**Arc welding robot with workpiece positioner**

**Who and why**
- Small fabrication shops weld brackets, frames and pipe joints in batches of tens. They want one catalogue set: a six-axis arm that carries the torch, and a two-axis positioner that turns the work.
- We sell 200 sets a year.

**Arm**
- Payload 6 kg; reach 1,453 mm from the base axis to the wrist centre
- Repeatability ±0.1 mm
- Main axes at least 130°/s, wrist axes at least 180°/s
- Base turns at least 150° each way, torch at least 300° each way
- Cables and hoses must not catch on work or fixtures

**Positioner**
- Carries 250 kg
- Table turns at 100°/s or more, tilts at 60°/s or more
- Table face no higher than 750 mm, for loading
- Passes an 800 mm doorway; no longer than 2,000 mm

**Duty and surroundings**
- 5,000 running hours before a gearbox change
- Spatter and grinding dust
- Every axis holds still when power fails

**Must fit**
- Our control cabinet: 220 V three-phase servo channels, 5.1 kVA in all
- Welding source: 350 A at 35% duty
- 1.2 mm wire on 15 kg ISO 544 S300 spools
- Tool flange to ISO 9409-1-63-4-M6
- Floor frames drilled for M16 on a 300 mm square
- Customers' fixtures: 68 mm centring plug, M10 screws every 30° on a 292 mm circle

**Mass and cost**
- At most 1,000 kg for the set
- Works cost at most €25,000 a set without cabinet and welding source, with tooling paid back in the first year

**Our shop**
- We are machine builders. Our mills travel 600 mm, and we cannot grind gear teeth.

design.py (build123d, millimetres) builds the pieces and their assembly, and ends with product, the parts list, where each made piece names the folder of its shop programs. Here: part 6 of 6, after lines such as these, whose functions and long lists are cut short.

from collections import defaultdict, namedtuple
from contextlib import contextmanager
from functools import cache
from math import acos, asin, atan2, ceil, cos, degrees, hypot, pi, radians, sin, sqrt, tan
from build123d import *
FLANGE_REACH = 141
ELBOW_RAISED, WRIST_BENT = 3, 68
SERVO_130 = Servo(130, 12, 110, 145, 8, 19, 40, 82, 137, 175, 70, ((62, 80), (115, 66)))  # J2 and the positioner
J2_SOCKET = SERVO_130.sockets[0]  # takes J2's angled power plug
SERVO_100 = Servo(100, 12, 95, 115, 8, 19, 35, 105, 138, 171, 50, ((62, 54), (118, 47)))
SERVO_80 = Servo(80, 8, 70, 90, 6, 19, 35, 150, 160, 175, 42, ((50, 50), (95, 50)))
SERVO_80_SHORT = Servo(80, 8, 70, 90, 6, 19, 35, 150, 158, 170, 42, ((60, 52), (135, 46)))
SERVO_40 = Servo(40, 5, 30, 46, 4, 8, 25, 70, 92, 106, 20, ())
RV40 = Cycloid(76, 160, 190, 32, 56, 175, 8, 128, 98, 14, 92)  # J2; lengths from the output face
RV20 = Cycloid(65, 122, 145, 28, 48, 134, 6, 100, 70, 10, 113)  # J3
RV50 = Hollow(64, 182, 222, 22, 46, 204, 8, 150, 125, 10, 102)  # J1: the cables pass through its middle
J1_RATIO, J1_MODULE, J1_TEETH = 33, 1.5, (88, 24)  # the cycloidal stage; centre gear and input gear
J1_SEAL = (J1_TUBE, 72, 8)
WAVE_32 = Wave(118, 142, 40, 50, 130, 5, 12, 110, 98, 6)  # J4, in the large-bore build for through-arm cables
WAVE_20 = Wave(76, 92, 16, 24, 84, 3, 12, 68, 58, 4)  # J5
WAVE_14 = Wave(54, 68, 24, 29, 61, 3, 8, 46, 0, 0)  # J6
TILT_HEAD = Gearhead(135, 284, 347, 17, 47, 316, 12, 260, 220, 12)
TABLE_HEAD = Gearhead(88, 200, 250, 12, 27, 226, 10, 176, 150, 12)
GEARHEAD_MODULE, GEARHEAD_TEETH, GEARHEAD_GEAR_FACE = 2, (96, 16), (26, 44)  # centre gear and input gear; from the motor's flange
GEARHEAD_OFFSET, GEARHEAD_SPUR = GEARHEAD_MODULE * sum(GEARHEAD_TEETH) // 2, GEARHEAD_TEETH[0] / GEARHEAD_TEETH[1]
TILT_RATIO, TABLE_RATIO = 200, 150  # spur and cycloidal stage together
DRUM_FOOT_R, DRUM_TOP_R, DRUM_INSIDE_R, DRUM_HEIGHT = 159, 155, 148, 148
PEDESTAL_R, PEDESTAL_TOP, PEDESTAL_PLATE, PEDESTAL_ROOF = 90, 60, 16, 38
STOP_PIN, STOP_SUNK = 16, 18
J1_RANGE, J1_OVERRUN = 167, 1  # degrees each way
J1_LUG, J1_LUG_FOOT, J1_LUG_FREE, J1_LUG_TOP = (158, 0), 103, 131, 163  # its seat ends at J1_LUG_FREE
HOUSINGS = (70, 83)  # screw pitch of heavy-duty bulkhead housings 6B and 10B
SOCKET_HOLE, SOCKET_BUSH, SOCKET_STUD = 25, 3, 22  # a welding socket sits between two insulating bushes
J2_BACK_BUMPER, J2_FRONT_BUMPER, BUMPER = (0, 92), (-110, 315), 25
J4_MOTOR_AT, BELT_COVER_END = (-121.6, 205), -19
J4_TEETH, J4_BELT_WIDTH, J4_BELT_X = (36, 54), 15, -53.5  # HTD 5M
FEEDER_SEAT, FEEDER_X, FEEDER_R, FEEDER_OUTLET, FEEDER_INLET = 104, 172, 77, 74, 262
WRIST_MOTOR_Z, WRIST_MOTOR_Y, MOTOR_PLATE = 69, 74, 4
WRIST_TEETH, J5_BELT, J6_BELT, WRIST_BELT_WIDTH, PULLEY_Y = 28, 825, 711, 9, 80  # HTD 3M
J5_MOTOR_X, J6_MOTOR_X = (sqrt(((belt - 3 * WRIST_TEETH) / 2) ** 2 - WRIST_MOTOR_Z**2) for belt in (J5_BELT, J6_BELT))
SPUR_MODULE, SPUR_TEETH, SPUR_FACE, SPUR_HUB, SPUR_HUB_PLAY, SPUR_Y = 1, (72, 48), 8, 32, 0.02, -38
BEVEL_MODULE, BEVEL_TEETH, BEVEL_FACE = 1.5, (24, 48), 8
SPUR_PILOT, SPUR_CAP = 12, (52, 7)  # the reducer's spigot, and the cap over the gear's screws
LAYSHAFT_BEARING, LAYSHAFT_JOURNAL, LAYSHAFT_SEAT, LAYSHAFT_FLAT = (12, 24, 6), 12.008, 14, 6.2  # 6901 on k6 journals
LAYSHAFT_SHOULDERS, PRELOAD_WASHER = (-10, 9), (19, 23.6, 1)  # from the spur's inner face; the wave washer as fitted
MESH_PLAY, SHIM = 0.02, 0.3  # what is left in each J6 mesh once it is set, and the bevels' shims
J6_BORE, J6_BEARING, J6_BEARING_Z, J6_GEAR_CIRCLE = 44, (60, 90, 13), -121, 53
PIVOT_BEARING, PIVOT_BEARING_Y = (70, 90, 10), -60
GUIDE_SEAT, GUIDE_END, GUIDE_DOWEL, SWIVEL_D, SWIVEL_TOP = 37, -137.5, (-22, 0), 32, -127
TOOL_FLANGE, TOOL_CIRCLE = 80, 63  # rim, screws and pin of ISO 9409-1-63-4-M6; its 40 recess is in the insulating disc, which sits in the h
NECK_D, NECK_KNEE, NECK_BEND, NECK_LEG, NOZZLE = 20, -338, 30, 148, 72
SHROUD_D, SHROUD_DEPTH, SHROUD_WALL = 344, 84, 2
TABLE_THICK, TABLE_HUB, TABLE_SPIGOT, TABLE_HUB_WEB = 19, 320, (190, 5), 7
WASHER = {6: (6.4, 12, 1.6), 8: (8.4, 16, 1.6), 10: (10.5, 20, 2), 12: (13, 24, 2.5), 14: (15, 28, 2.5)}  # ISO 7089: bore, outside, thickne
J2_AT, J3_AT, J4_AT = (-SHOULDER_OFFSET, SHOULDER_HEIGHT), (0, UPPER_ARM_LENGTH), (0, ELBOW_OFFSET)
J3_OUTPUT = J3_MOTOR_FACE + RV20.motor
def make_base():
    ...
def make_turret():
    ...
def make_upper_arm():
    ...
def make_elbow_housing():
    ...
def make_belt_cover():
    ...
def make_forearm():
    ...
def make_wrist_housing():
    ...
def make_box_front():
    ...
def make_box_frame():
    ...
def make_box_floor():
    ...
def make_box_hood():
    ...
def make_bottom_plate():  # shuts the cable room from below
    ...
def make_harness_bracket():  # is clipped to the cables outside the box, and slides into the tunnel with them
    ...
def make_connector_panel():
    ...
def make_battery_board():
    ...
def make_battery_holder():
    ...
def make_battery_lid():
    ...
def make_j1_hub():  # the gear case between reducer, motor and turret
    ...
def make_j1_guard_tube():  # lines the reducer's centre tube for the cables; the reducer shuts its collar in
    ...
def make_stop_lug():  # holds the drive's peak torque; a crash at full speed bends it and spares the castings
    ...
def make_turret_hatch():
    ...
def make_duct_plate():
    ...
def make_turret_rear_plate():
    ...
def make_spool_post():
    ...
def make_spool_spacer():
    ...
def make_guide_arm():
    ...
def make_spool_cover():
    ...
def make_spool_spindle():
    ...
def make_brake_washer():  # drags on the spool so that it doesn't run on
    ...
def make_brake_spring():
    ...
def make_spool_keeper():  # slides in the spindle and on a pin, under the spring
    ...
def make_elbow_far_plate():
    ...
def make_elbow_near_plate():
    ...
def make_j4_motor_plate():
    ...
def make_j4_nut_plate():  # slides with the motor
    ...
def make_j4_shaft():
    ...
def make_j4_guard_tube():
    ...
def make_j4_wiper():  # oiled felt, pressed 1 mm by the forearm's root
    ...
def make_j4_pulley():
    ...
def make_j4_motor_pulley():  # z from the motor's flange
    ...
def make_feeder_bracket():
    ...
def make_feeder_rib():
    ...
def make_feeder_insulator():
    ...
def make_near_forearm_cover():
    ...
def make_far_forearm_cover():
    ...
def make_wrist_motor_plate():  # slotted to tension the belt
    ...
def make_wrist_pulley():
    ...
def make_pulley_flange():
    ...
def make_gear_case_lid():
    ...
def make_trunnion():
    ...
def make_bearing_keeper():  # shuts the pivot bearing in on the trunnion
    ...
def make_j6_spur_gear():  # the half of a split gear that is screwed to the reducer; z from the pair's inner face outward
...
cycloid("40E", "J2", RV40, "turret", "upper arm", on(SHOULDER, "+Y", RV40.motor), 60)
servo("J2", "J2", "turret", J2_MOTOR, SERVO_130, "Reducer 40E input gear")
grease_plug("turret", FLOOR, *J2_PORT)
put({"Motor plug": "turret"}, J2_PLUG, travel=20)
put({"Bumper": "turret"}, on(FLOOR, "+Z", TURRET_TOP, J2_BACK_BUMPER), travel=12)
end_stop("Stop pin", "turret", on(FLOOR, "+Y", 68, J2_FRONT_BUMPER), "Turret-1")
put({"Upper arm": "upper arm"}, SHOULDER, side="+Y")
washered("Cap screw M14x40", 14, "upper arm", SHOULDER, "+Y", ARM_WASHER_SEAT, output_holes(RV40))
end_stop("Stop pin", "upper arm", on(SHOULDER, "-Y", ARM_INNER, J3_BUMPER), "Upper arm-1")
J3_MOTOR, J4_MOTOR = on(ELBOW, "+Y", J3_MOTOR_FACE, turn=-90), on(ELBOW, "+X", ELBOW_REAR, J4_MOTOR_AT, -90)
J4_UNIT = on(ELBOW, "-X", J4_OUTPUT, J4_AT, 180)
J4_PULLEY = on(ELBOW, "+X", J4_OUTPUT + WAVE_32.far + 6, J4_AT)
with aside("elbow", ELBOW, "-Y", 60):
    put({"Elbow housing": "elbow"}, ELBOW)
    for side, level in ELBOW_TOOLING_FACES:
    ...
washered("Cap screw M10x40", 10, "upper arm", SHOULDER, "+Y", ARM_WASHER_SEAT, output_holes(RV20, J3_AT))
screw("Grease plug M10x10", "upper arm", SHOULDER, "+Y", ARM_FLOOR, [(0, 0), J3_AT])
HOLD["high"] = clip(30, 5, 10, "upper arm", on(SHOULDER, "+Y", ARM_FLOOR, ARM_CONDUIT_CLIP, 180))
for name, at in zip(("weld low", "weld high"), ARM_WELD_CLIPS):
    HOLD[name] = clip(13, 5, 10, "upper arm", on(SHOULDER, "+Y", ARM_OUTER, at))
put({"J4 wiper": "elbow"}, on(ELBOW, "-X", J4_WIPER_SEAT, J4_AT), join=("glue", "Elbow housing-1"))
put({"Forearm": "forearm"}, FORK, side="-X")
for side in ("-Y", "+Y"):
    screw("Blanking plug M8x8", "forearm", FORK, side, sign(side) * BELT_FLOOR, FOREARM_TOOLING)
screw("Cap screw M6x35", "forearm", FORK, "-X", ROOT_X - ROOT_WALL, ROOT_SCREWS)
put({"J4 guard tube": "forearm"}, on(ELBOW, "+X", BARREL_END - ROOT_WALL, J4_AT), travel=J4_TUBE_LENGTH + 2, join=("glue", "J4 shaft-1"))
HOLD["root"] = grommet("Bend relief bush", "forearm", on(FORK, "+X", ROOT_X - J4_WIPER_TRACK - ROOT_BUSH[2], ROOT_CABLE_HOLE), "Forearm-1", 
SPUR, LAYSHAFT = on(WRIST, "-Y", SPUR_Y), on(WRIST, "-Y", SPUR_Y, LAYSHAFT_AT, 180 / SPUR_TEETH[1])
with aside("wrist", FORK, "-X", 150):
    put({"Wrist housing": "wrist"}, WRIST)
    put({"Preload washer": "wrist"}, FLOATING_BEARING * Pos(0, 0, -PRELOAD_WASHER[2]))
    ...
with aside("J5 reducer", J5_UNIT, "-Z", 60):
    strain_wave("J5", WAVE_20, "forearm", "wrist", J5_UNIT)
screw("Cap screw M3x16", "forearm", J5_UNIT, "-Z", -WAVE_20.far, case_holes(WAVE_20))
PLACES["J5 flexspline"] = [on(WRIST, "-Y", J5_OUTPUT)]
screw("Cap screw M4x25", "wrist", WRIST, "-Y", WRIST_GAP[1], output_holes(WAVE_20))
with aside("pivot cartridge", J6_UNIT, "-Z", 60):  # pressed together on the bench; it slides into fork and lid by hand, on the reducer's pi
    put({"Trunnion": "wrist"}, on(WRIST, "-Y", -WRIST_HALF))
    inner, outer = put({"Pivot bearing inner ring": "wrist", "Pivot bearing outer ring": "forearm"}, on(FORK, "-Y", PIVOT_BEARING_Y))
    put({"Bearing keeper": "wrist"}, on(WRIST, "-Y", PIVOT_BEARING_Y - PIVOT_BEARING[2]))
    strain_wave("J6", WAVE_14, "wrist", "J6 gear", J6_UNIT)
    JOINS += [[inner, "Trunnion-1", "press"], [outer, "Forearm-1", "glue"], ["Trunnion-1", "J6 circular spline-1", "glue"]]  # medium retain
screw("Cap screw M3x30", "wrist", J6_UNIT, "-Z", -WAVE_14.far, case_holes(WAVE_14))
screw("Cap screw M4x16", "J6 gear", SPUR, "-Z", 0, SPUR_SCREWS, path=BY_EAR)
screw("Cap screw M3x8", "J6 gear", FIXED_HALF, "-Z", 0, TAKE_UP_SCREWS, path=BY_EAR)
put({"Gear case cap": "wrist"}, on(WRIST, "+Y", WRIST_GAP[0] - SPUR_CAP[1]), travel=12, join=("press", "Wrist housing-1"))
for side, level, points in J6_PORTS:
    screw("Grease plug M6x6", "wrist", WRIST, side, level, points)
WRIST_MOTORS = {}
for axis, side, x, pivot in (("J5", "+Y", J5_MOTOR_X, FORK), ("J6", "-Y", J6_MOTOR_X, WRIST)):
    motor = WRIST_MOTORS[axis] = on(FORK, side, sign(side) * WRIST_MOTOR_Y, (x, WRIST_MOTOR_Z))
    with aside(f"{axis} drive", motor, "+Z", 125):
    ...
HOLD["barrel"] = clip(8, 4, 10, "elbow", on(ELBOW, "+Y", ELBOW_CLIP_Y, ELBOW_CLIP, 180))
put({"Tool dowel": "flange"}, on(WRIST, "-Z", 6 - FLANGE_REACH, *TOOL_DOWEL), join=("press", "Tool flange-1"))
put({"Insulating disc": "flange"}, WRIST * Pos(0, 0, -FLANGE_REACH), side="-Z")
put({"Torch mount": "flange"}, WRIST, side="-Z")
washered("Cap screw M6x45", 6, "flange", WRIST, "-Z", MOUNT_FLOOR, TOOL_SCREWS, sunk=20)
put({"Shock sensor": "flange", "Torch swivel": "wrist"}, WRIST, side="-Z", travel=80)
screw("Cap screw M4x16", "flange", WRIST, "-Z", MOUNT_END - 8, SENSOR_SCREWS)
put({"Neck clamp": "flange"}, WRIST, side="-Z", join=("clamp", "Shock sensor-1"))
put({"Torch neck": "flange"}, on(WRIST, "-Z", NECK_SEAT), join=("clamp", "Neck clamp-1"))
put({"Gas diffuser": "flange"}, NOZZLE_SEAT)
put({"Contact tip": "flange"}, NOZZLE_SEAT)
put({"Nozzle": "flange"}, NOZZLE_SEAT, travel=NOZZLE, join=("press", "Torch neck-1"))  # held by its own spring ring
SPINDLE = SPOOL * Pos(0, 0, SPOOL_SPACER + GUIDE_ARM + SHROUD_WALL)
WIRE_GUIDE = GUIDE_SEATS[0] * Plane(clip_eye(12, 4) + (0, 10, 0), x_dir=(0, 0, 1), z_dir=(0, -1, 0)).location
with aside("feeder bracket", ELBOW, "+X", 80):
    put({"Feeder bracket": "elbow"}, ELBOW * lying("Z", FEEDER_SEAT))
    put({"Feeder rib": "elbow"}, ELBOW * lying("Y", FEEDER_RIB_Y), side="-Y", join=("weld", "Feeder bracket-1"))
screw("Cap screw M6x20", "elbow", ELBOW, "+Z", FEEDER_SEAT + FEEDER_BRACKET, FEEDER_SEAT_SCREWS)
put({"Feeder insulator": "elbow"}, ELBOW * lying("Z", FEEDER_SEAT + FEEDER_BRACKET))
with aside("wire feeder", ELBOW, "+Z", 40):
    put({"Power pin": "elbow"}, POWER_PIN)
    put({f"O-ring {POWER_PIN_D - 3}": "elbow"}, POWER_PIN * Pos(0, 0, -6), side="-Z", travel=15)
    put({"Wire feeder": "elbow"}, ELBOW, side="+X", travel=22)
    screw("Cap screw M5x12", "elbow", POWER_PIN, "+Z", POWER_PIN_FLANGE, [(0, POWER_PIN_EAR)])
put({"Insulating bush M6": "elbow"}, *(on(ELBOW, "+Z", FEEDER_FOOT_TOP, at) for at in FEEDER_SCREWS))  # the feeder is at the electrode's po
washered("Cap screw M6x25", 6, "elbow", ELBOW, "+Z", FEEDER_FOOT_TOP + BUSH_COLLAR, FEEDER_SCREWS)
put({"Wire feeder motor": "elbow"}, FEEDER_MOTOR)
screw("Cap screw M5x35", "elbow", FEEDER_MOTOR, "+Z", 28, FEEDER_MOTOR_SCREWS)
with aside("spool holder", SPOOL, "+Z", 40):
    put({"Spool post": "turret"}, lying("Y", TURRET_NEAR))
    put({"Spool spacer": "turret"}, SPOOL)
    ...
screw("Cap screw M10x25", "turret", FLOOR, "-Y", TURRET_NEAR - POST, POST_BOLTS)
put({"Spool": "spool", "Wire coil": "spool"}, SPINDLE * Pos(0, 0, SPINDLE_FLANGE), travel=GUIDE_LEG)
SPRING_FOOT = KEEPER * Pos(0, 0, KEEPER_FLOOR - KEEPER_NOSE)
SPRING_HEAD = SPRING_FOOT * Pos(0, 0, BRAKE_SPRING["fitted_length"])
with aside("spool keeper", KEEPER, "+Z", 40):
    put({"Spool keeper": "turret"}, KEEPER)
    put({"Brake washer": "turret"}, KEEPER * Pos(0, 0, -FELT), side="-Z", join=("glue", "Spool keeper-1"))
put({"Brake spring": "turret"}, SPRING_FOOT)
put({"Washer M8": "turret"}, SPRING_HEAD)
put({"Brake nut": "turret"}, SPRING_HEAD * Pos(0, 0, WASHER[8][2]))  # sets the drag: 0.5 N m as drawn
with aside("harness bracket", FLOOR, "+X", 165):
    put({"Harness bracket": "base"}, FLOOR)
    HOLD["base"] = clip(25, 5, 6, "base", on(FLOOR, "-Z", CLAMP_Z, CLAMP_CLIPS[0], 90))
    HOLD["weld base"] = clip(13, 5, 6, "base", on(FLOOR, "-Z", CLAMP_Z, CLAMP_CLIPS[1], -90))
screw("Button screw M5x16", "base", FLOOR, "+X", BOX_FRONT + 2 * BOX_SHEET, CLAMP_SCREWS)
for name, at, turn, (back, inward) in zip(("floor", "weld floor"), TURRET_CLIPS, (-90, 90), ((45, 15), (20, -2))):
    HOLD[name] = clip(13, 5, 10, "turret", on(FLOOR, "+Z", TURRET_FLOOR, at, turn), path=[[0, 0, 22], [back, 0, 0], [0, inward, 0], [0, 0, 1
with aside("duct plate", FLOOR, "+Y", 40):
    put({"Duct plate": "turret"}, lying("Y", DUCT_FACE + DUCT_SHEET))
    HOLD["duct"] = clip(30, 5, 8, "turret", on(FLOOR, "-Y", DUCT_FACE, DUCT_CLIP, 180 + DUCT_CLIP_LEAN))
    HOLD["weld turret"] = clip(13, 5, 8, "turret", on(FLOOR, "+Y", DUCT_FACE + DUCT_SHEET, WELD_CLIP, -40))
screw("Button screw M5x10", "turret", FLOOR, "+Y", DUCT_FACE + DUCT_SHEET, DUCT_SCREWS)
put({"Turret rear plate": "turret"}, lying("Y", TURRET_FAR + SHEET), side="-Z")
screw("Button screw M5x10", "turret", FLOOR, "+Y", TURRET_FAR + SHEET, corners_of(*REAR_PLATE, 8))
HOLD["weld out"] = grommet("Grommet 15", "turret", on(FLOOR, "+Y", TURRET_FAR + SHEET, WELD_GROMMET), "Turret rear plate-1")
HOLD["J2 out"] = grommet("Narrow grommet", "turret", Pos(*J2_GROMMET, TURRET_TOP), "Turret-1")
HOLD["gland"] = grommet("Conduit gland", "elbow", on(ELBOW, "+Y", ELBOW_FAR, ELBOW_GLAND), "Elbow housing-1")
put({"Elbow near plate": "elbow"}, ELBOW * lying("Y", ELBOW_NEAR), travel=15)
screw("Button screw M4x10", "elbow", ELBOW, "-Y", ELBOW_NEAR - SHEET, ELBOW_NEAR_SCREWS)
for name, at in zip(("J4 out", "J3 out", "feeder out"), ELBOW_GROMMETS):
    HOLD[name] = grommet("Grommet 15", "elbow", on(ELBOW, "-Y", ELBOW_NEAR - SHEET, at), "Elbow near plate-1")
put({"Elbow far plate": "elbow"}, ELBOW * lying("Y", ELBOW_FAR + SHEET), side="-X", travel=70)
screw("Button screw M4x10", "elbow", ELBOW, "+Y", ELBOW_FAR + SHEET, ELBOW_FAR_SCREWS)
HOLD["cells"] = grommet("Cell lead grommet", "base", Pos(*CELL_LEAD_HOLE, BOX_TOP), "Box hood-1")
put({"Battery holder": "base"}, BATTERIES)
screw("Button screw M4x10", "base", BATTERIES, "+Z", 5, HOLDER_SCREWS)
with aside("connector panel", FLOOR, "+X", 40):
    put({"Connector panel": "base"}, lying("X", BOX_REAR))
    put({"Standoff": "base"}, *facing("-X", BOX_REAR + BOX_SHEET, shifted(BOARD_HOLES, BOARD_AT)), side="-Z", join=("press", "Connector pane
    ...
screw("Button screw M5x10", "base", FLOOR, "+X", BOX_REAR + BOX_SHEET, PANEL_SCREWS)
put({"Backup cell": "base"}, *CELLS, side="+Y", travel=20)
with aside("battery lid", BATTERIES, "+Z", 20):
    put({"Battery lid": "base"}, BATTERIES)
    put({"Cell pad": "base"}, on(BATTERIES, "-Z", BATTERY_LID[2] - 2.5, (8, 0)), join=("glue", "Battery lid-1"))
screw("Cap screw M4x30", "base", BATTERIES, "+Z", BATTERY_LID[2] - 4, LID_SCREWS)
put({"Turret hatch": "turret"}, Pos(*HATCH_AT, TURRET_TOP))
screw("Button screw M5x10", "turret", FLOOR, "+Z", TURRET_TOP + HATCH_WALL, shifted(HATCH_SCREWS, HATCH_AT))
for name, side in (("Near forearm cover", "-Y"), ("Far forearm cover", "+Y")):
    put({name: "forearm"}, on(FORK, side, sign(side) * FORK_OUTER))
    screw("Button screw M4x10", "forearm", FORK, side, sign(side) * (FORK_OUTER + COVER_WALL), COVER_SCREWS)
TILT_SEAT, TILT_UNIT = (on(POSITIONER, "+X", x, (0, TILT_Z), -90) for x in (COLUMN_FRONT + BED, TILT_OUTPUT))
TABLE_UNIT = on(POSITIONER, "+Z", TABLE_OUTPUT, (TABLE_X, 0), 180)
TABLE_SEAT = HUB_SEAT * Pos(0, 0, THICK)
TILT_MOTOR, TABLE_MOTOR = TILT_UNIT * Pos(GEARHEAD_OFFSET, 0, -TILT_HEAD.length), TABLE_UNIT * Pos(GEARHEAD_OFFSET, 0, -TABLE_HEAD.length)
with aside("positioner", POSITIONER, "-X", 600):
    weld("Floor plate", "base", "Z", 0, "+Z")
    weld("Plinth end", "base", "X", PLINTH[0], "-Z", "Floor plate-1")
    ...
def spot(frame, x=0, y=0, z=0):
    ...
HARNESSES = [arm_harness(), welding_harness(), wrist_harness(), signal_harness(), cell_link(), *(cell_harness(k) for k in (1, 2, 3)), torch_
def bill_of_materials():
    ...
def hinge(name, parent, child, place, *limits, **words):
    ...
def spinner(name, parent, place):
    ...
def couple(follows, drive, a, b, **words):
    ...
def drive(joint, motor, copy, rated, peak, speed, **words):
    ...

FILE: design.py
# The ranges are each axis's own; the controller keeps the arm off itself, the floor and the positioner, all behind a fence.
JOINTS = [
    hinge("J1", "base", "turret", Pos(0, 0, PEDESTAL_TOP + RV50.near), -J1_RANGE, J1_RANGE),
    hinge("J2", "turret", "upper arm", on(SHOULDER, "+Y", RV40.motor - RV40.near), -155, 90),
    hinge("J3", "upper arm", "elbow", on(ELBOW, "+Y", J3_OUTPUT - RV20.near), -85 - ELBOW_RAISED, 150 - ELBOW_RAISED),
    hinge("J4", "elbow", "forearm", J4_UNIT, -190, 190),
    hinge("J5", "forearm", "wrist", on(FORK, "+Y", 0), WRIST_BENT - 130, WRIST_BENT + 105),
    hinge("J6", "wrist", "flange", on(WRIST, "-Z", J6_BEARING_Z), -360, 360),
    hinge("tilt", "base", "cradle", TILT_UNIT, -135, 135),
    hinge("table", "cradle", "table", TABLE_UNIT, -360, 360),
    hinge("spool", "turret", "spool", SPINDLE, holds_by=["Brake washer-1", "Spool-1"]),
    spinner("J1 input", "turret", J1_UNIT * Pos(0, 0, -RV50.length)),
    spinner("J1 rotor", "turret", J1_MOTOR),
    spinner("J2 rotor", "turret", J2_MOTOR),
    spinner("J3 rotor", "elbow", J3_MOTOR),
    spinner("J4 input", "elbow", J4_PULLEY),
    spinner("J4 rotor", "elbow", J4_MOTOR),
    spinner("J5 input", "forearm", on(FORK, "+Y", PULLEY_Y)),
    spinner("J5 rotor", "forearm", WRIST_MOTORS["J5"]),
    spinner("J6 layshaft", "wrist", LAYSHAFT),
    spinner("J6 gear", "wrist", SPUR),
    spinner("J6 input", "wrist", on(FORK, "-Y", -PULLEY_Y)),
    spinner("J6 rotor", "forearm", WRIST_MOTORS["J6"]),
    spinner("tilt input", "base", TILT_UNIT * Pos(0, 0, GEARHEAD_GEAR_FACE[1] - TILT_HEAD.length)),
    spinner("tilt rotor", "base", TILT_MOTOR),
    spinner("table input", "cradle", TABLE_UNIT * Pos(0, 0, GEARHEAD_GEAR_FACE[1] - TABLE_HEAD.length)),
    spinner("table rotor", "cradle", TABLE_MOTOR),
]
COUPLES = [
    couple("J1 input", "J1", "Reducer 50C centre gear-1", "Reducer 50C carrier-1", ratio=J1_RATIO, unit=True),
    couple("J1 rotor", "J1 input", "Reducer 50C input gear-1", "Reducer 50C centre gear-1", ratio=-J1_TEETH[0] / J1_TEETH[1], unit=True),
    couple("J2 rotor", "J2", "Reducer 40E input gear-1", "Reducer 40E carrier-1", ratio=121, unit=True),
    couple("J3 rotor", "J3", "Reducer 20E input gear-1", "Reducer 20E carrier-1", ratio=-121, unit=True),
    couple("J4 input", "J4", "J4 wave generator-1", "J4 flexspline-1", ratio=50, unit=True),
    couple("J4 rotor", "J4 input", "J4 motor pulley-1", "J4 pulley-1", belt="J4 belt-1"),
    couple("J5 input", "J5", "J5 wave generator-1", "J5 flexspline-1", ratio=-80, unit=True),
    couple("J5 rotor", "J5 input", "Wrist pulley-1", "Wrist pulley-2", belt="J5 belt-1"),
    couple("J6 layshaft", "J6", "Bevel pinion-1", "Bevel wheel-1", ratio=-BEVEL_TEETH[1] / BEVEL_TEETH[0]),
    couple("J6 gear", "J6 layshaft", "J6 spur gear-1", "J6 layshaft-1", ratio=-SPUR_TEETH[1] / SPUR_TEETH[0]),
    couple("J6 input", "J6 gear", "J6 wave generator-1", "J6 flexspline-1", ratio=-50, unit=True),
    couple("J6 rotor", "J6 input", "Wrist pulley-3", "Wrist pulley-4", belt="J6 belt-1"),
    couple("tilt input", "tilt", "Tilt centre gear-1", "Tilt gearhead output-1", ratio=-TILT_RATIO / GEARHEAD_SPUR, unit=True),
    couple("tilt rotor", "tilt input", "Tilt input gear-1", "Tilt centre gear-1", ratio=-GEARHEAD_SPUR, unit=True),
    couple("table input", "table", "Table centre gear-1", "Table gearhead output-1", ratio=-TABLE_RATIO / GEARHEAD_SPUR, unit=True),
    couple("table rotor", "table input", "Table input gear-1", "Table centre gear-1", ratio=-GEARHEAD_SPUR, unit=True),
]
# Each is rated at the lesser of its reducer and of motor x ratio x efficiency (cycloidal 0.8, strain wave 0.7).
DRIVES = [
    drive("J1", "J1", 1, 464, 1029, 149),
    # The reducer's 412 N m is the mean torque for its 6,000 h of life; a working cycle asks about 310. Stretched out with the torch
    # and 6 kg more, J2 holds 489 N m: within the motor's 620 and the peak.
    drive("J2", "J2", 1, 412, 1029, 149),
    drive("J3", "J3", 1, 167, 412, 149),
    drive("J4", "J4", 1, 65, 190, 240),
    drive("J5", "Wrist", 1, 17.9, 51, 220),
    drive("J6", "Wrist", 2, 8.8, 28, 270, **{"with": "J5"}),
    drive("tilt", "Positioner", 1, 1020, 3000, 70),
    drive("table", "Positioner", 2, 760, 2200, 120),
]
CONDUIT_BOW = [  # place and direction; the slack stands out behind the arm by its own stiffness, and nothing clamps it
    ["turret", [570, 120, 820], [0.5, 0.8, 0.4]],
    ["turret", [600, 290, 1020], [-0.4, 0.2, 0.9]],
    ["elbow", [365, 195, 1185], [-0.8, -0.6, 0.1]],
]
WIRE_CONDUIT = {  # 1,500 long, as its ends come 1,380 apart with the arm stretched out
    "d": 9,
    "finish": "black rubber",
    "through": [
        ["turret", spot(WIRE_GUIDE), toward(WIRE_GUIDE, "-Z")],
        *CONDUIT_BOW,
        ["elbow", spot(ELBOW, FEEDER_INLET, *J4_AT), toward(ELBOW, "-X")],
    ],
}
SHIELDING_GAS = {"of": "argon", "bar": 0.1, "in": spot(WRIST, z=SWIVEL_TOP - 2), "out": spot(NOZZLE_SEAT, 6, 0, NOZZLE - 4), "bore": 2}  # in the torch; hose and torch cable lead to it


def arm_at(*angles):
    return {f"J{k}": angle for k, angle in enumerate(angles, 1)}


SHOW = [
    {"move": arm_at(60, 28, 10, -90, 50, 150) | {"tilt": 25}, "seconds": 1.1},
    {"move": arm_at(-7.4, 10.7, -16.6, 20, -11.6, -77.2), "seconds": 1.1},
    {"move": {"table": 360, "spool": -240}, "seconds": 3, "steady": True},
    {"move": arm_at(17.2, 9.1, -21.9, -15, 11.5, -6.9) | {"tilt": 0}, "seconds": 0.8},
    {"move": arm_at(-2.2, 14, -27.2, -15, 18.1, -9.1) | {"spool": -340}, "seconds": 1.2, "steady": True},
    {"move": arm_at(0, 0, 0, 0, 0, 0), "seconds": 0.6},
]


if __name__ == "__main__":
    assembly = Compound(children=[
        PLACES["Base"][0] * make_base(),  # Base-1
        PLACES["J1 guard tube"][0] * make_j1_guard_tube(),  # J1 guard tube-1
        PLACES["Harness bracket"][0] * make_harness_bracket(),  # Harness bracket-1
        PLACES["Bottom plate"][0] * make_bottom_plate(),  # Bottom plate-1
        *[place * make_button_screw(5, 16) for place in PLACES["Button screw M5x16"]],  # Button screw M5x16
        *[place * make_button_screw(5, 6) for place in PLACES["Button screw M5x6"]],  # Button screw M5x6
        PLACES["Cable clip 25"][0] * make_clip(25, 5),  # Cable clip 25-1
        *[place * make_button_screw(5, 10) for place in PLACES["Button screw M5x10"]],  # Button screw M5x10
        PLACES["Box hood"][0] * make_box_hood(),  # Box hood-1
        PLACES["Box floor"][0] * make_box_floor(),  # Box floor-1
        PLACES["Box front"][0] * make_box_front(),  # Box front-1
        PLACES["Box frame"][0] * make_box_frame(),  # Box frame-1
        PLACES["Earth screw M5x10"][0] * make_button_screw(5, 10),  # Earth screw M5x10-1
        PLACES["J1 hub"][0] * make_j1_hub(),  # J1 hub-1
        PLACES["Centre seal"][0] * make_lip_seal(*J1_SEAL),  # Centre seal-1
        PLACES["Grease nipple"][0] * make_grease_nipple(),  # Grease nipple-1
        PLACES["Reducer 50C case"][0] * make_cycloid_case(RV50),  # Reducer 50C case-1
        PLACES["Reducer 50C carrier"][0] * make_hollow_carrier(RV50),  # Reducer 50C carrier-1
        PLACES["Reducer 50C centre gear"][0] * make_centre_gear(RV50),  # Reducer 50C centre gear-1
        PLACES["Reducer 50C input gear"][0] * make_j1_input_gear(),  # Reducer 50C input gear-1
        PLACES["O-ring 179"][0] * make_o_ring(179),  # O-ring 179-1
        PLACES["O-ring 95"][0] * make_o_ring(95),  # O-ring 95-1
        *[place * make_cycloid_case(RV40) for place in PLACES["Reducer 40E case"]],  # Reducer 40E case
        *[place * make_cycloid_carrier(RV40) for place in PLACES["Reducer 40E carrier"]],  # Reducer 40E carrier
        *[place * make_o_ring(157) for place in PLACES["O-ring 157"]],  # O-ring 157
        *[place * make_o_ring(42) for place in PLACES["O-ring 42"]],  # O-ring 42
        *[place * make_cap_screw(8, 40) for place in PLACES["Cap screw M8x40"]],  # Cap screw M8x40
        PLACES["J1 motor"][0] * make_servo(SERVO_100),  # J1 motor-1
        PLACES["J1 motor rotor"][0] * make_rotor(SERVO_100),  # J1 motor rotor-1
        *[place * make_input_gear(RV40.motor - 8) for place in PLACES["Reducer 40E input gear"]],  # Reducer 40E input gear
        *[place * make_set_screw(5, 6) for place in PLACES["Set screw M5x6"]],  # Set screw M5x6
        *[place * make_o_ring(110) for place in PLACES["O-ring 110"]],  # O-ring 110
        *[place * make_cap_screw(8, 25) for place in PLACES["Cap screw M8x25"]],  # Cap screw M8x25
        PLACES["Turret"][0] * make_turret(),  # Turret-1
        PLACES["Stop lug"][0] * make_stop_lug(),  # Stop lug-1
        PLACES["Stop lug sleeve"][0] * make_stop_sleeve(BUMPER, J1_LUG_TOP - DRUM_HEIGHT),  # Stop lug sleeve-1
        *[place * make_set_screw(8, 8) for place in PLACES["Grease plug M8x8"]],  # Grease plug M8x8
        PLACES["Grease plug M12x10"][0] * make_set_screw(12, 10),  # Grease plug M12x10-1
        PLACES["J2 motor"][0] * make_servo(SERVO_130, J2_SOCKET),  # J2 motor-1
        PLACES["J2 motor rotor"][0] * make_rotor(SERVO_130),  # J2 motor rotor-1
        *[place * make_motor_plug() for place in PLACES["Motor plug"]],  # Motor plug
        PLACES["Bumper"][0] * make_bumper(),  # Bumper-1
        *[place * make_dowel(STOP_PIN, 40) for place in PLACES["Stop pin"]],  # Stop pin
        *[place * make_stop_sleeve(BUMPER, 23) for place in PLACES["Stop pin sleeve"]],  # Stop pin sleeve
        PLACES["Upper arm"][0] * make_upper_arm(),  # Upper arm-1
        *[place * make_diamond_pin() for place in PLACES["Diamond pin"]],  # Diamond pin
        *[place * make_washer(*WASHER[14]) for place in PLACES["Washer M14"]],  # Washer M14

        *[place * make_cap_screw(14, 40) for place in PLACES["Cap screw M14x40"]],  # Cap screw M14x40
        *[place * make_washer(*WASHER[10]) for place in PLACES["Washer M10"]],  # Washer M10
        *[place * make_cap_screw(10, 40) for place in PLACES["Cap screw M10x40"]],  # Cap screw M10x40
        PLACES["Elbow housing"][0] * make_elbow_housing(),  # Elbow housing-1
        *[place * make_set_screw(8, 8) for place in PLACES["Blanking plug M8x8"]],  # Blanking plug M8x8
        PLACES["Reducer 20E case"][0] * make_cycloid_case(RV20),  # Reducer 20E case-1
        PLACES["Reducer 20E carrier"][0] * make_cycloid_carrier(RV20),  # Reducer 20E carrier-1
        PLACES["O-ring 119"][0] * make_o_ring(119),  # O-ring 119-1
        *[place * make_cap_screw(6, 35) for place in PLACES["Cap screw M6x35"]],  # Cap screw M6x35
        PLACES["J3 motor"][0] * make_servo(SERVO_80),  # J3 motor-1
        PLACES["J3 motor rotor"][0] * make_rotor(SERVO_80),  # J3 motor rotor-1
        PLACES["Reducer 20E input gear"][0] * make_input_gear(RV20.motor - 8),  # Reducer 20E input gear-1
        PLACES["O-ring 70"][0] * make_o_ring(70),  # O-ring 70-1
        *[place * make_cap_screw(6, 20) for place in PLACES["Cap screw M6x20"]],  # Cap screw M6x20
        PLACES["J4 motor plate"][0] * make_j4_motor_plate(),  # J4 motor plate-1
        PLACES["J4 circular spline"][0] * make_wave_case(WAVE_32),  # J4 circular spline-1
        PLACES["J4 flexspline"][0] * make_flexspline(WAVE_32),  # J4 flexspline-1
        PLACES["J4 wave generator"][0] * make_wave_generator(WAVE_32),  # J4 wave generator-1
        PLACES["O-ring 115"][0] * make_o_ring(115),  # O-ring 115-1
        PLACES["J4 shaft"][0] * make_j4_shaft(),  # J4 shaft-1
        *[place * make_clip(12, 4) for place in PLACES["Cable clip 12"]],  # Cable clip 12
        PLACES["Cable clip 8"][0] * make_clip(8, 4),  # Cable clip 8-1
        PLACES["Bend relief bush"][0] * make_bend_relief(),  # Bend relief bush-1
        *[place * make_button_screw(4, 10) for place in PLACES["Button screw M4x10"]],  # Button screw M4x10
        *[place * make_cap_screw(5, 35) for place in PLACES["Cap screw M5x35"]],  # Cap screw M5x35
        PLACES["J4 nut plate"][0] * make_j4_nut_plate(),  # J4 nut plate-1
        PLACES["J4 motor"][0] * make_servo(SERVO_80_SHORT),  # J4 motor-1
        PLACES["J4 motor rotor"][0] * make_rotor(SERVO_80_SHORT),  # J4 motor rotor-1
        *[place * make_cap_screw(6, 30) for place in PLACES["Cap screw M6x30"]],  # Cap screw M6x30
        PLACES["J4 motor pulley"][0] * make_j4_motor_pulley(),  # J4 motor pulley-1
        PLACES["J4 pulley"][0] * make_j4_pulley(),  # J4 pulley-1
        *[place * make_cap_screw(3, 16) for place in PLACES["Cap screw M3x16"]],  # Cap screw M3x16
        PLACES["J4 belt"][0] * make_belt(5, J4_TEETH, (J4_MOTOR_AT, J4_AT), J4_BELT_WIDTH),  # J4 belt-1
        PLACES["Belt cover"][0] * make_belt_cover(),  # Belt cover-1
        *[place * make_cap_screw(4, 30) for place in PLACES["Cap screw M4x30"]],  # Cap screw M4x30
        *[place * make_cap_screw(10, 35) for place in PLACES["Cap screw M10x35"]],  # Cap screw M10x35
        *[place * make_set_screw(10, 10) for place in PLACES["Grease plug M10x10"]],  # Grease plug M10x10
        *[place * make_clip(30, 5) for place in PLACES["Cable clip 30"]],  # Cable clip 30
        *[place * make_clip(22, 5) for place in PLACES["Cable clip 22"]],  # Cable clip 22
        *[place * make_clip(13, 5) for place in PLACES["Cable clip 13"]],  # Cable clip 13
        PLACES["Forearm"][0] * make_forearm(),  # Forearm-1
        PLACES["J4 guard tube"][0] * make_j4_guard_tube(),  # J4 guard tube-1
        PLACES["J4 wiper"][0] * make_j4_wiper(),  # J4 wiper-1
        PLACES["Wrist housing"][0] * make_wrist_housing(),  # Wrist housing-1
        PLACES["Preload washer"][0] * make_washer(*PRELOAD_WASHER),  # Preload washer-1
        PLACES["Gear case cap"][0] * make_end_cap(*SPUR_CAP),  # Gear case cap-1
        PLACES["Guide seal"][0] * make_quad_ring(),  # Guide seal-1
        *[place * make_set_screw(6, 6) for place in PLACES["Grease plug M6x6"]],  # Grease plug M6x6
        *[place * make_inner_ring(*LAYSHAFT_BEARING) for place in PLACES["Layshaft bearing inner ring"]],  # Layshaft bearing inner ring
        *[place * make_outer_ring(*LAYSHAFT_BEARING) for place in PLACES["Layshaft bearing outer ring"]],  # Layshaft bearing outer ring
        PLACES["J6 layshaft"][0] * make_j6_layshaft(),  # J6 layshaft-1
        PLACES["Bevel pinion"][0] * make_bevel_pinion(),  # Bevel pinion-1
        PLACES["J6 spur gear"][0] * make_j6_spur_gear(),  # J6 spur gear-1
        PLACES["J6 take-up gear"][0] * make_j6_take_up_gear(),  # J6 take-up gear-1
        *[place * make_cap_screw(3, 8) for place in PLACES["Cap screw M3x8"]],  # Cap screw M3x8
        PLACES["Pinion shim"][0] * make_washer(LAYSHAFT_SEAT + 0.1, 20, SHIM),  # Pinion shim-1
        PLACES["Wheel shim"][0] * make_washer(60.1, 66, SHIM),  # Wheel shim-1
        *[place * make_dowel(3, 10) for place in PLACES["Lid dowel"]],  # Lid dowel
        PLACES["Gear case lid"][0] * make_gear_case_lid(),  # Gear case lid-1
        *[place * make_cap_screw(3, 10) for place in PLACES["Cap screw M3x10"]],  # Cap screw M3x10
        PLACES["Wrist cable guide"][0] * make_wrist_cable_guide(),  # Wrist cable guide-1
        PLACES["Tool flange"][0] * make_tool_flange(),  # Tool flange-1
        PLACES["Flange bearing inner ring"][0] * make_inner_ring(*J6_BEARING),  # Flange bearing inner ring-1
        PLACES["Flange bearing outer ring"][0] * make_outer_ring(*J6_BEARING),  # Flange bearing outer ring-1
        PLACES["Bevel wheel"][0] * make_bevel_wheel(),  # Bevel wheel-1
        *[place * make_cap_screw(3, 30) for place in PLACES["Cap screw M3x30"]],  # Cap screw M3x30
        PLACES["Wrist cap"][0] * make_wrist_cap(),  # Wrist cap-1
        *[place * make_cap_screw(4, 16) for place in PLACES["Cap screw M4x16"]],  # Cap screw M4x16
        PLACES["Flange seal"][0] * make_lip_seal(TOOL_FLANGE, 92, 7),  # Flange seal-1
        PLACES["J5 circular spline"][0] * make_wave_case(WAVE_20),  # J5 circular spline-1
        PLACES["J5 flexspline"][0] * make_flexspline(WAVE_20),  # J5 flexspline-1
        PLACES["J5 wave generator"][0] * make_wave_generator(WAVE_20),  # J5 wave generator-1
        PLACES["O-ring 73"][0] * make_o_ring(73),  # O-ring 73-1
        *[place * make_cap_screw(4, 25) for place in PLACES["Cap screw M4x25"]],  # Cap screw M4x25
        PLACES["Trunnion"][0] * make_trunnion(),  # Trunnion-1
        PLACES["Pivot bearing inner ring"][0] * make_inner_ring(*PIVOT_BEARING),  # Pivot bearing inner ring-1
        PLACES["Pivot bearing outer ring"][0] * make_outer_ring(*PIVOT_BEARING),  # Pivot bearing outer ring-1
        PLACES["Bearing keeper"][0] * make_bearing_keeper(),  # Bearing keeper-1
        PLACES["J6 circular spline"][0] * make_wave_case(WAVE_14),  # J6 circular spline-1
        PLACES["J6 flexspline"][0] * make_flexspline(WAVE_14),  # J6 flexspline-1
        PLACES["J6 wave generator"][0] * make_wave_generator(WAVE_14),  # J6 wave generator-1
        *[place * make_wrist_motor_plate() for place in PLACES["Wrist motor plate"]],  # Wrist motor plate
        *[place * make_servo(SERVO_40) for place in PLACES["Wrist motor"]],  # Wrist motor
        *[place * make_rotor(SERVO_40) for place in PLACES["Wrist motor rotor"]],  # Wrist motor rotor
        *[place * make_cap_screw(4, 10) for place in PLACES["Cap screw M4x10"]],  # Cap screw M4x10
        *[place * make_wrist_pulley() for place in PLACES["Wrist pulley"]],  # Wrist pulley
        *[place * make_pulley_flange() for place in PLACES["Pulley flange"]],  # Pulley flange
        *[place * make_set_screw(3, 5) for place in PLACES["Set screw M3x5"]],  # Set screw M3x5
        PLACES["J5 belt"][0] * make_belt(3, (WRIST_TEETH, WRIST_TEETH), ((0, 0), (J5_MOTOR_X, WRIST_MOTOR_Z)), WRIST_BELT_WIDTH),  # J5 belt-1
        PLACES["J6 belt"][0] * make_belt(3, (WRIST_TEETH, WRIST_TEETH), ((0, 0), (J6_MOTOR_X, WRIST_MOTOR_Z)), WRIST_BELT_WIDTH),  # J6 belt-1
        PLACES["Tool dowel"][0] * make_dowel(6, 18),  # Tool dowel-1
        PLACES["Insulating disc"][0] * make_insulating_disc(),  # Insulating disc-1
        PLACES["Torch mount"][0] * make_torch_mount(),  # Torch mount-1
        *[place * make_washer(*WASHER[6]) for place in PLACES["Washer M6"]],  # Washer M6
        *[place * make_cap_screw(6, 45) for place in PLACES["Cap screw M6x45"]],  # Cap screw M6x45
        PLACES["Shock sensor"][0] * make_shock_sensor(),  # Shock sensor-1
        PLACES["Torch swivel"][0] * make_torch_swivel(),  # Torch swivel-1
        PLACES["Neck clamp"][0] * make_neck_clamp(),  # Neck clamp-1
        PLACES["Torch neck"][0] * make_torch_neck(),  # Torch neck-1
        PLACES["Gas diffuser"][0] * make_diffuser(),  # Gas diffuser-1
        PLACES["Contact tip"][0] * make_contact_tip(),  # Contact tip-1
        PLACES["Nozzle"][0] * make_nozzle(),  # Nozzle-1
        PLACES["Feeder bracket"][0] * make_feeder_bracket(),  # Feeder bracket-1
        PLACES["Feeder rib"][0] * make_feeder_rib(),  # Feeder rib-1
        PLACES["Feeder insulator"][0] * make_feeder_insulator(),  # Feeder insulator-1
        PLACES["Wire feeder"][0] * make_wire_feeder(),  # Wire feeder-1
        PLACES["Wire feeder motor"][0] * make_feeder_motor(),  # Wire feeder motor-1
        PLACES["Power pin"][0] * make_power_pin(),  # Power pin-1
        *[place * make_o_ring(11) for place in PLACES["O-ring 11"]],  # O-ring 11
        PLACES["Cap screw M5x12"][0] * make_cap_screw(5, 12),  # Cap screw M5x12-1
        PLACES["Spool post"][0] * make_spool_post(),  # Spool post-1
        PLACES["Spool spacer"][0] * make_spool_spacer(),  # Spool spacer-1
        PLACES["Guide arm"][0] * make_guide_arm(),  # Guide arm-1
        *[place * make_button_screw(4, 6) for place in PLACES["Button screw M4x6"]],  # Button screw M4x6
        PLACES["Wire guide"][0] * make_wire_guide(),  # Wire guide-1
        PLACES["Spool cover"][0] * make_spool_cover(),  # Spool cover-1
        *[place * make_limiter(8.4, SHROUD_WALL) for place in PLACES["Cover sleeve"]],  # Cover sleeve
        PLACES["Spool spindle"][0] * make_spool_spindle(),  # Spool spindle-1
        *[place * make_cap_screw(8, 80) for place in PLACES["Cap screw M8x80"]],  # Cap screw M8x80
        *[place * make_cap_screw(10, 25) for place in PLACES["Cap screw M10x25"]],  # Cap screw M10x25
        PLACES["Spool"][0] * make_spool(),  # Spool-1
        PLACES["Wire coil"][0] * make_wire_coil(),  # Wire coil-1
        PLACES["Brake washer"][0] * make_brake_washer(),  # Brake washer-1
        PLACES["Spool keeper"][0] * make_spool_keeper(),  # Spool keeper-1
        PLACES["Set screw M8x50"][0] * make_set_screw(8, 50),  # Set screw M8x50-1
        PLACES["Keeper pin"][0] * make_dowel(4, 24),  # Keeper pin-1
        PLACES["Brake spring"][0] * make_brake_spring(),  # Brake spring-1
        PLACES["Washer M8"][0] * make_washer(*WASHER[8]),  # Washer M8-1
        PLACES["Brake nut"][0] * make_lock_nut(),  # Brake nut-1
        PLACES["Connector panel"][0] * make_connector_panel(),  # Connector panel-1
        *[place * make_standoff() for place in PLACES["Standoff"]],  # Standoff
        *[place * make_heavy_socket(HOUSINGS[0]) for place in PLACES["Signal socket"]],  # Signal socket
        PLACES["Power socket"][0] * make_heavy_socket(HOUSINGS[1]),  # Power socket-1
        PLACES["Positioner socket"][0] * make_heavy_socket(HOUSINGS[1]),  # Positioner socket-1
        *[place * make_bush(20.2, SOCKET_HOLE - 0.3, 1.8, 32, SOCKET_BUSH) for place in PLACES["Socket bush"]],  # Socket bush
        PLACES["Welding socket"][0] * make_weld_socket(),  # Welding socket-1
        *[place * make_nut(20, 24, 5, 30) for place in PLACES["Socket nut"]],  # Socket nut
        PLACES["Gas coupling"][0] * make_gas_coupling(),  # Gas coupling-1
        PLACES["Coupling nut"][0] * make_nut(8, 13, 4),  # Coupling nut-1
        PLACES["Battery board"][0] * make_battery_board(),  # Battery board-1
        *[place * make_grommet(13, 15, 6) for place in PLACES["Grommet 15"]],  # Grommet 15
        PLACES["Narrow grommet"][0] * make_grommet(8, 15, 6),  # Narrow grommet-1
        PLACES["Cell lead grommet"][0] * make_grommet(4, 15, 6),  # Cell lead grommet-1
        PLACES["Battery holder"][0] * make_battery_holder(),  # Battery holder-1
        *[place * make_cell() for place in PLACES["Backup cell"]],  # Backup cell
        PLACES["Duct plate"][0] * make_duct_plate(),  # Duct plate-1
        *[place * make_button_screw(5, 8) for place in PLACES["Button screw M5x8"]],  # Button screw M5x8
        PLACES["Turret rear plate"][0] * make_turret_rear_plate(),  # Turret rear plate-1
        PLACES["Conduit gland"][0] * make_grommet(27, 32, 9),  # Conduit gland-1
        PLACES["Elbow near plate"][0] * make_elbow_near_plate(),  # Elbow near plate-1
        PLACES["Elbow far plate"][0] * make_elbow_far_plate(),  # Elbow far plate-1
        PLACES["Battery lid"][0] * make_battery_lid(),  # Battery lid-1
        PLACES["Cell pad"][0] * make_cell_pad(),  # Cell pad-1
        PLACES["Turret hatch"][0] * make_turret_hatch(),  # Turret hatch-1
        PLACES["Near forearm cover"][0] * make_near_forearm_cover(),  # Near forearm cover-1
        PLACES["Far forearm cover"][0] * make_far_forearm_cover(),  # Far forearm cover-1
        PLACES["Floor plate"][0] * make_floor_plate(),  # Floor plate-1
        *[place * make_plinth_end() for place in PLACES["Plinth end"]],  # Plinth end
        *[place * make_plinth_side() for place in PLACES["Plinth side"]],  # Plinth side
        *[place * make_runner_top() for place in PLACES["Runner top"]],  # Runner top
        *[place * make_runner_side() for place in PLACES["Runner side"]],  # Runner side
        PLACES["Plinth top"][0] * make_plinth_top(),  # Plinth top-1
        PLACES["Column back"][0] * make_column_back(),  # Column back-1
        PLACES["Column front"][0] * make_column_front(),  # Column front-1
        PLACES["Column near side"][0] * make_column_near_side(),  # Column near side-1
        PLACES["Column far side"][0] * make_column_far_side(),  # Column far side-1
        PLACES["Tilt ring"][0] * make_tilt_ring(),  # Tilt ring-1
        PLACES["Tilt pointer"][0] * make_tilt_pointer(),  # Tilt pointer-1
        PLACES["Work socket"][0] * make_weld_socket(),  # Work socket-1
        PLACES["Earth screw M5x8"][0] * make_button_screw(5, 8),  # Earth screw M5x8-1
        PLACES["Tilt gearhead case"][0] * make_gearhead_case(TILT_HEAD),  # Tilt gearhead case-1
        PLACES["Tilt gearhead output"][0] * make_gearhead_output(TILT_HEAD),  # Tilt gearhead output-1
        *[place * make_servo(SERVO_130) for place in PLACES["Positioner motor"]],  # Positioner motor
        *[place * make_rotor(SERVO_130) for place in PLACES["Positioner motor rotor"]],  # Positioner motor rotor
        PLACES["Tilt centre gear"][0] * make_gearhead_gear(TILT_HEAD),  # Tilt centre gear-1
        PLACES["Tilt input gear"][0] * make_input_gear(44),  # Tilt input gear-1
        *[place * make_cap_screw(12, 45) for place in PLACES["Cap screw M12x45"]],  # Cap screw M12x45
        PLACES["Upright back"][0] * make_upright_back(),  # Upright back-1
        PLACES["Upright bottom"][0] * make_upright_bottom(),  # Upright bottom-1
        *[place * make_upright_side() for place in PLACES["Upright side"]],  # Upright side
        PLACES["Upright top"][0] * make_upright_top(),  # Upright top-1
        PLACES["Upright front"][0] * make_upright_front(),  # Upright front-1
        *[place * make_lug() for place in PLACES["Lug"]],  # Lug
        *[place * make_lug_gusset() for place in PLACES["Lug gusset"]],  # Lug gusset
        *[place * make_cap_screw(12, 55) for place in PLACES["Cap screw M12x55"]],  # Cap screw M12x55
        PLACES["Tilt flange"][0] * make_tilt_flange(),  # Tilt flange-1
        PLACES["Beam shelf"][0] * make_beam_shelf(),  # Beam shelf-1
        PLACES["Table plate"][0] * make_table_plate(),  # Table plate-1
        PLACES["Beam flange"][0] * make_beam_flange(),  # Beam flange-1
        PLACES["Beam belly"][0] * make_beam_belly(),  # Beam belly-1
        *[place * make_beam_side() for place in PLACES["Beam side"]],  # Beam side
        PLACES["Beam top"][0] * make_beam_top(),  # Beam top-1
        *[place * make_dowel(12, 40) for place in PLACES["Seat dowel"]],  # Seat dowel
        *[place * make_set_screw(8, 20) for place in PLACES["Jack screw M8x20"]],  # Jack screw M8x20
        *[place * make_cap_screw(12, 40) for place in PLACES["Cap screw M12x40"]],  # Cap screw M12x40
        PLACES["Tilt ring bed"][0] * make_tilt_ring_bed(),  # Tilt ring bed-1
        PLACES["Tilt flange bed"][0] * make_tilt_flange_bed(),  # Tilt flange bed-1
        PLACES["Beam bed"][0] * make_beam_bed(),  # Beam bed-1
        PLACES["Table plate bed"][0] * make_table_plate_bed(),  # Table plate bed-1
        *[place * make_cap_screw(12, 35) for place in PLACES["Cap screw M12x35"]],  # Cap screw M12x35
        PLACES["Table gearhead case"][0] * make_gearhead_case(TABLE_HEAD),  # Table gearhead case-1
        PLACES["Table gearhead output"][0] * make_gearhead_output(TABLE_HEAD),  # Table gearhead output-1
        PLACES["Table centre gear"][0] * make_gearhead_gear(TABLE_HEAD),  # Table centre gear-1
        PLACES["Table input gear"][0] * make_input_gear(44),  # Table input gear-1
        PLACES["Earth brush"][0] * make_earth_brush(),  # Earth brush-1
        PLACES["Brush insulator"][0] * make_brush_insulator(),  # Brush insulator-1
        *[place * make_bush(6.2, 8.8, 5.5, 14) for place in PLACES["Insulating bush M6"]],  # Insulating bush M6
        *[place * make_cap_screw(6, 25) for place in PLACES["Cap screw M6x25"]],  # Cap screw M6x25
        PLACES["Table insulator"][0] * make_table_insulator(),  # Table insulator-1
        *[place * make_bush(12.4, 15.4, TABLE_HUB_WEB - 0.5, 27) for place in PLACES["Insulating bush M12"]],  # Insulating bush M12
        *[place * make_washer(*WASHER[12]) for place in PLACES["Washer M12"]],  # Washer M12
        PLACES["Table hub"][0] * make_table_hub(),  # Table hub-1
        *[place * make_cap_screw(12, 30) for place in PLACES["Cap screw M12x30"]],  # Cap screw M12x30
        PLACES["Table"][0] * make_table(),  # Table-1
        PLACES["Upright apron"][0] * make_upright_apron(),  # Upright apron-1
        *[place * make_button_screw(5, 30) for place in PLACES["Button screw M5x30"]],  # Button screw M5x30
        PLACES["Upright cover"][0] * make_upright_cover(),  # Upright cover-1
        PLACES["Upper hatch"][0] * make_upper_hatch(),  # Upper hatch-1
        PLACES["Lower hatch"][0] * make_lower_hatch(),  # Lower hatch-1
        PLACES["End hatch"][0] * make_end_hatch(),  # End hatch-1

        PLACES["Tilt motor door"][0] * make_tilt_motor_door(),  # Tilt motor door-1
        PLACES["Table motor door"][0] * make_table_motor_door(),  # Table motor door-1
    ])

    product = {
        "name": "6-axis welding robot arm with two-axis positioner",
        "yearly": 200,
        "pieces": bill_of_materials(),
        "bodies": BODIES,
        "joins": JOINS,
        "joints": JOINTS,
        "couples": COUPLES,
        "drives": DRIVES,
        "tools": [
            {"on": "Tool flange-1", "at": list((WRIST * Pos(0, 0, -FLANGE_REACH)).position), "payload_kg": 6},
            {"on": "Table-1", "at": list((TABLE_SEAT * Pos(0, 0, TABLE_THICK)).position), "payload_kg": 250},
        ],
        "tolerances": {"together": [["Wrist housing", "Gear case lid"], ["Upright front", "Beam flange"], ["Column front", "Tilt ring"], ["Upright back", "Tilt flange"], ["Beam shelf", "Table plate"]]},
        "springs": [{"copy": "Brake spring-1", "from": ["turret", spot(SPRING_FOOT)], "to": ["turret", spot(SPRING_HEAD)]}],
        "harnesses": HARNESSES,
        # The cabinet (380 V 3-phase, isolating transformer) and the welding source stand apart; all cables end at the sockets.
        # 220 V 3-phase, one servo channel an axis, its peak held within the reducer's peak torque: J1 7.1 A (15.7 peak) and J2 8.5 A (14.1) on the
        #   power socket's 16 A contacts; J3 3.8 A (6.7), J4 2.6 A (7.2), J5 and J6 1.1 A (3.3) on its 10 A contacts; pins 1 to 36 and harness Arm.
        #   Tilt and table 8.5 A (25) on the positioner socket's 40 A contacts and harness Positioner. An earth core goes with each.
        # 24 V 4 A: eight spring-set brakes at 0.5 A, each on its servo channel's brake output, beside the motor's phases.
        # 5 V 0.8 A from the servo channels: eight encoders with a serial pair each; the arm's six by way of Signal link and the battery board.
        #   Their screens are the net SHIELD: earthed at the board's standoffs, and carried on through the signal sockets.
        # 3.6 V, under 1 mA: three cells, through diodes on the battery board, keep the arm's turn counts; the positioner's cells are in the cabinet.
        # 24 V 3.5 A from the welding source: feeder motor and gas valve on power pins 37 to 40. The shock sensor's contact, on 41 and 42, goes
        #   through the feeder to its M8 socket, along the torch cable, and over slip rings in the rotary union.
        # Welding current, 350 A at 35% duty: welding socket, 50 mm2 cable, power pin, torch cable, rotary union, contact tip; back through
        #   table, brush and a 50 mm2 cable through the tilt axis to the work socket. Table, brush and both sockets are insulated from the frames.
        # Stop buttons on pendant and cabinet, the gate switch and the shock sensor open the cabinet's contactors: drives off, brakes on, arc out.
        "cables": [WIRE_CONDUIT],
        "order": ORDER[0],  # the harnesses stand at one step each; they are threaded link by link, before the plates close
        "show": SHOW,
        "stands": False,
        "mounted": ["Base-1", "Floor plate-1"],
        "spec": {"grams": 830000, "volts": 220, "watts": 5100, "mates": [["Tool flange-1", "PCD 63"], ["Base-1", "holes 300"]], "flows": [SHIELDING_GAS]},
    }
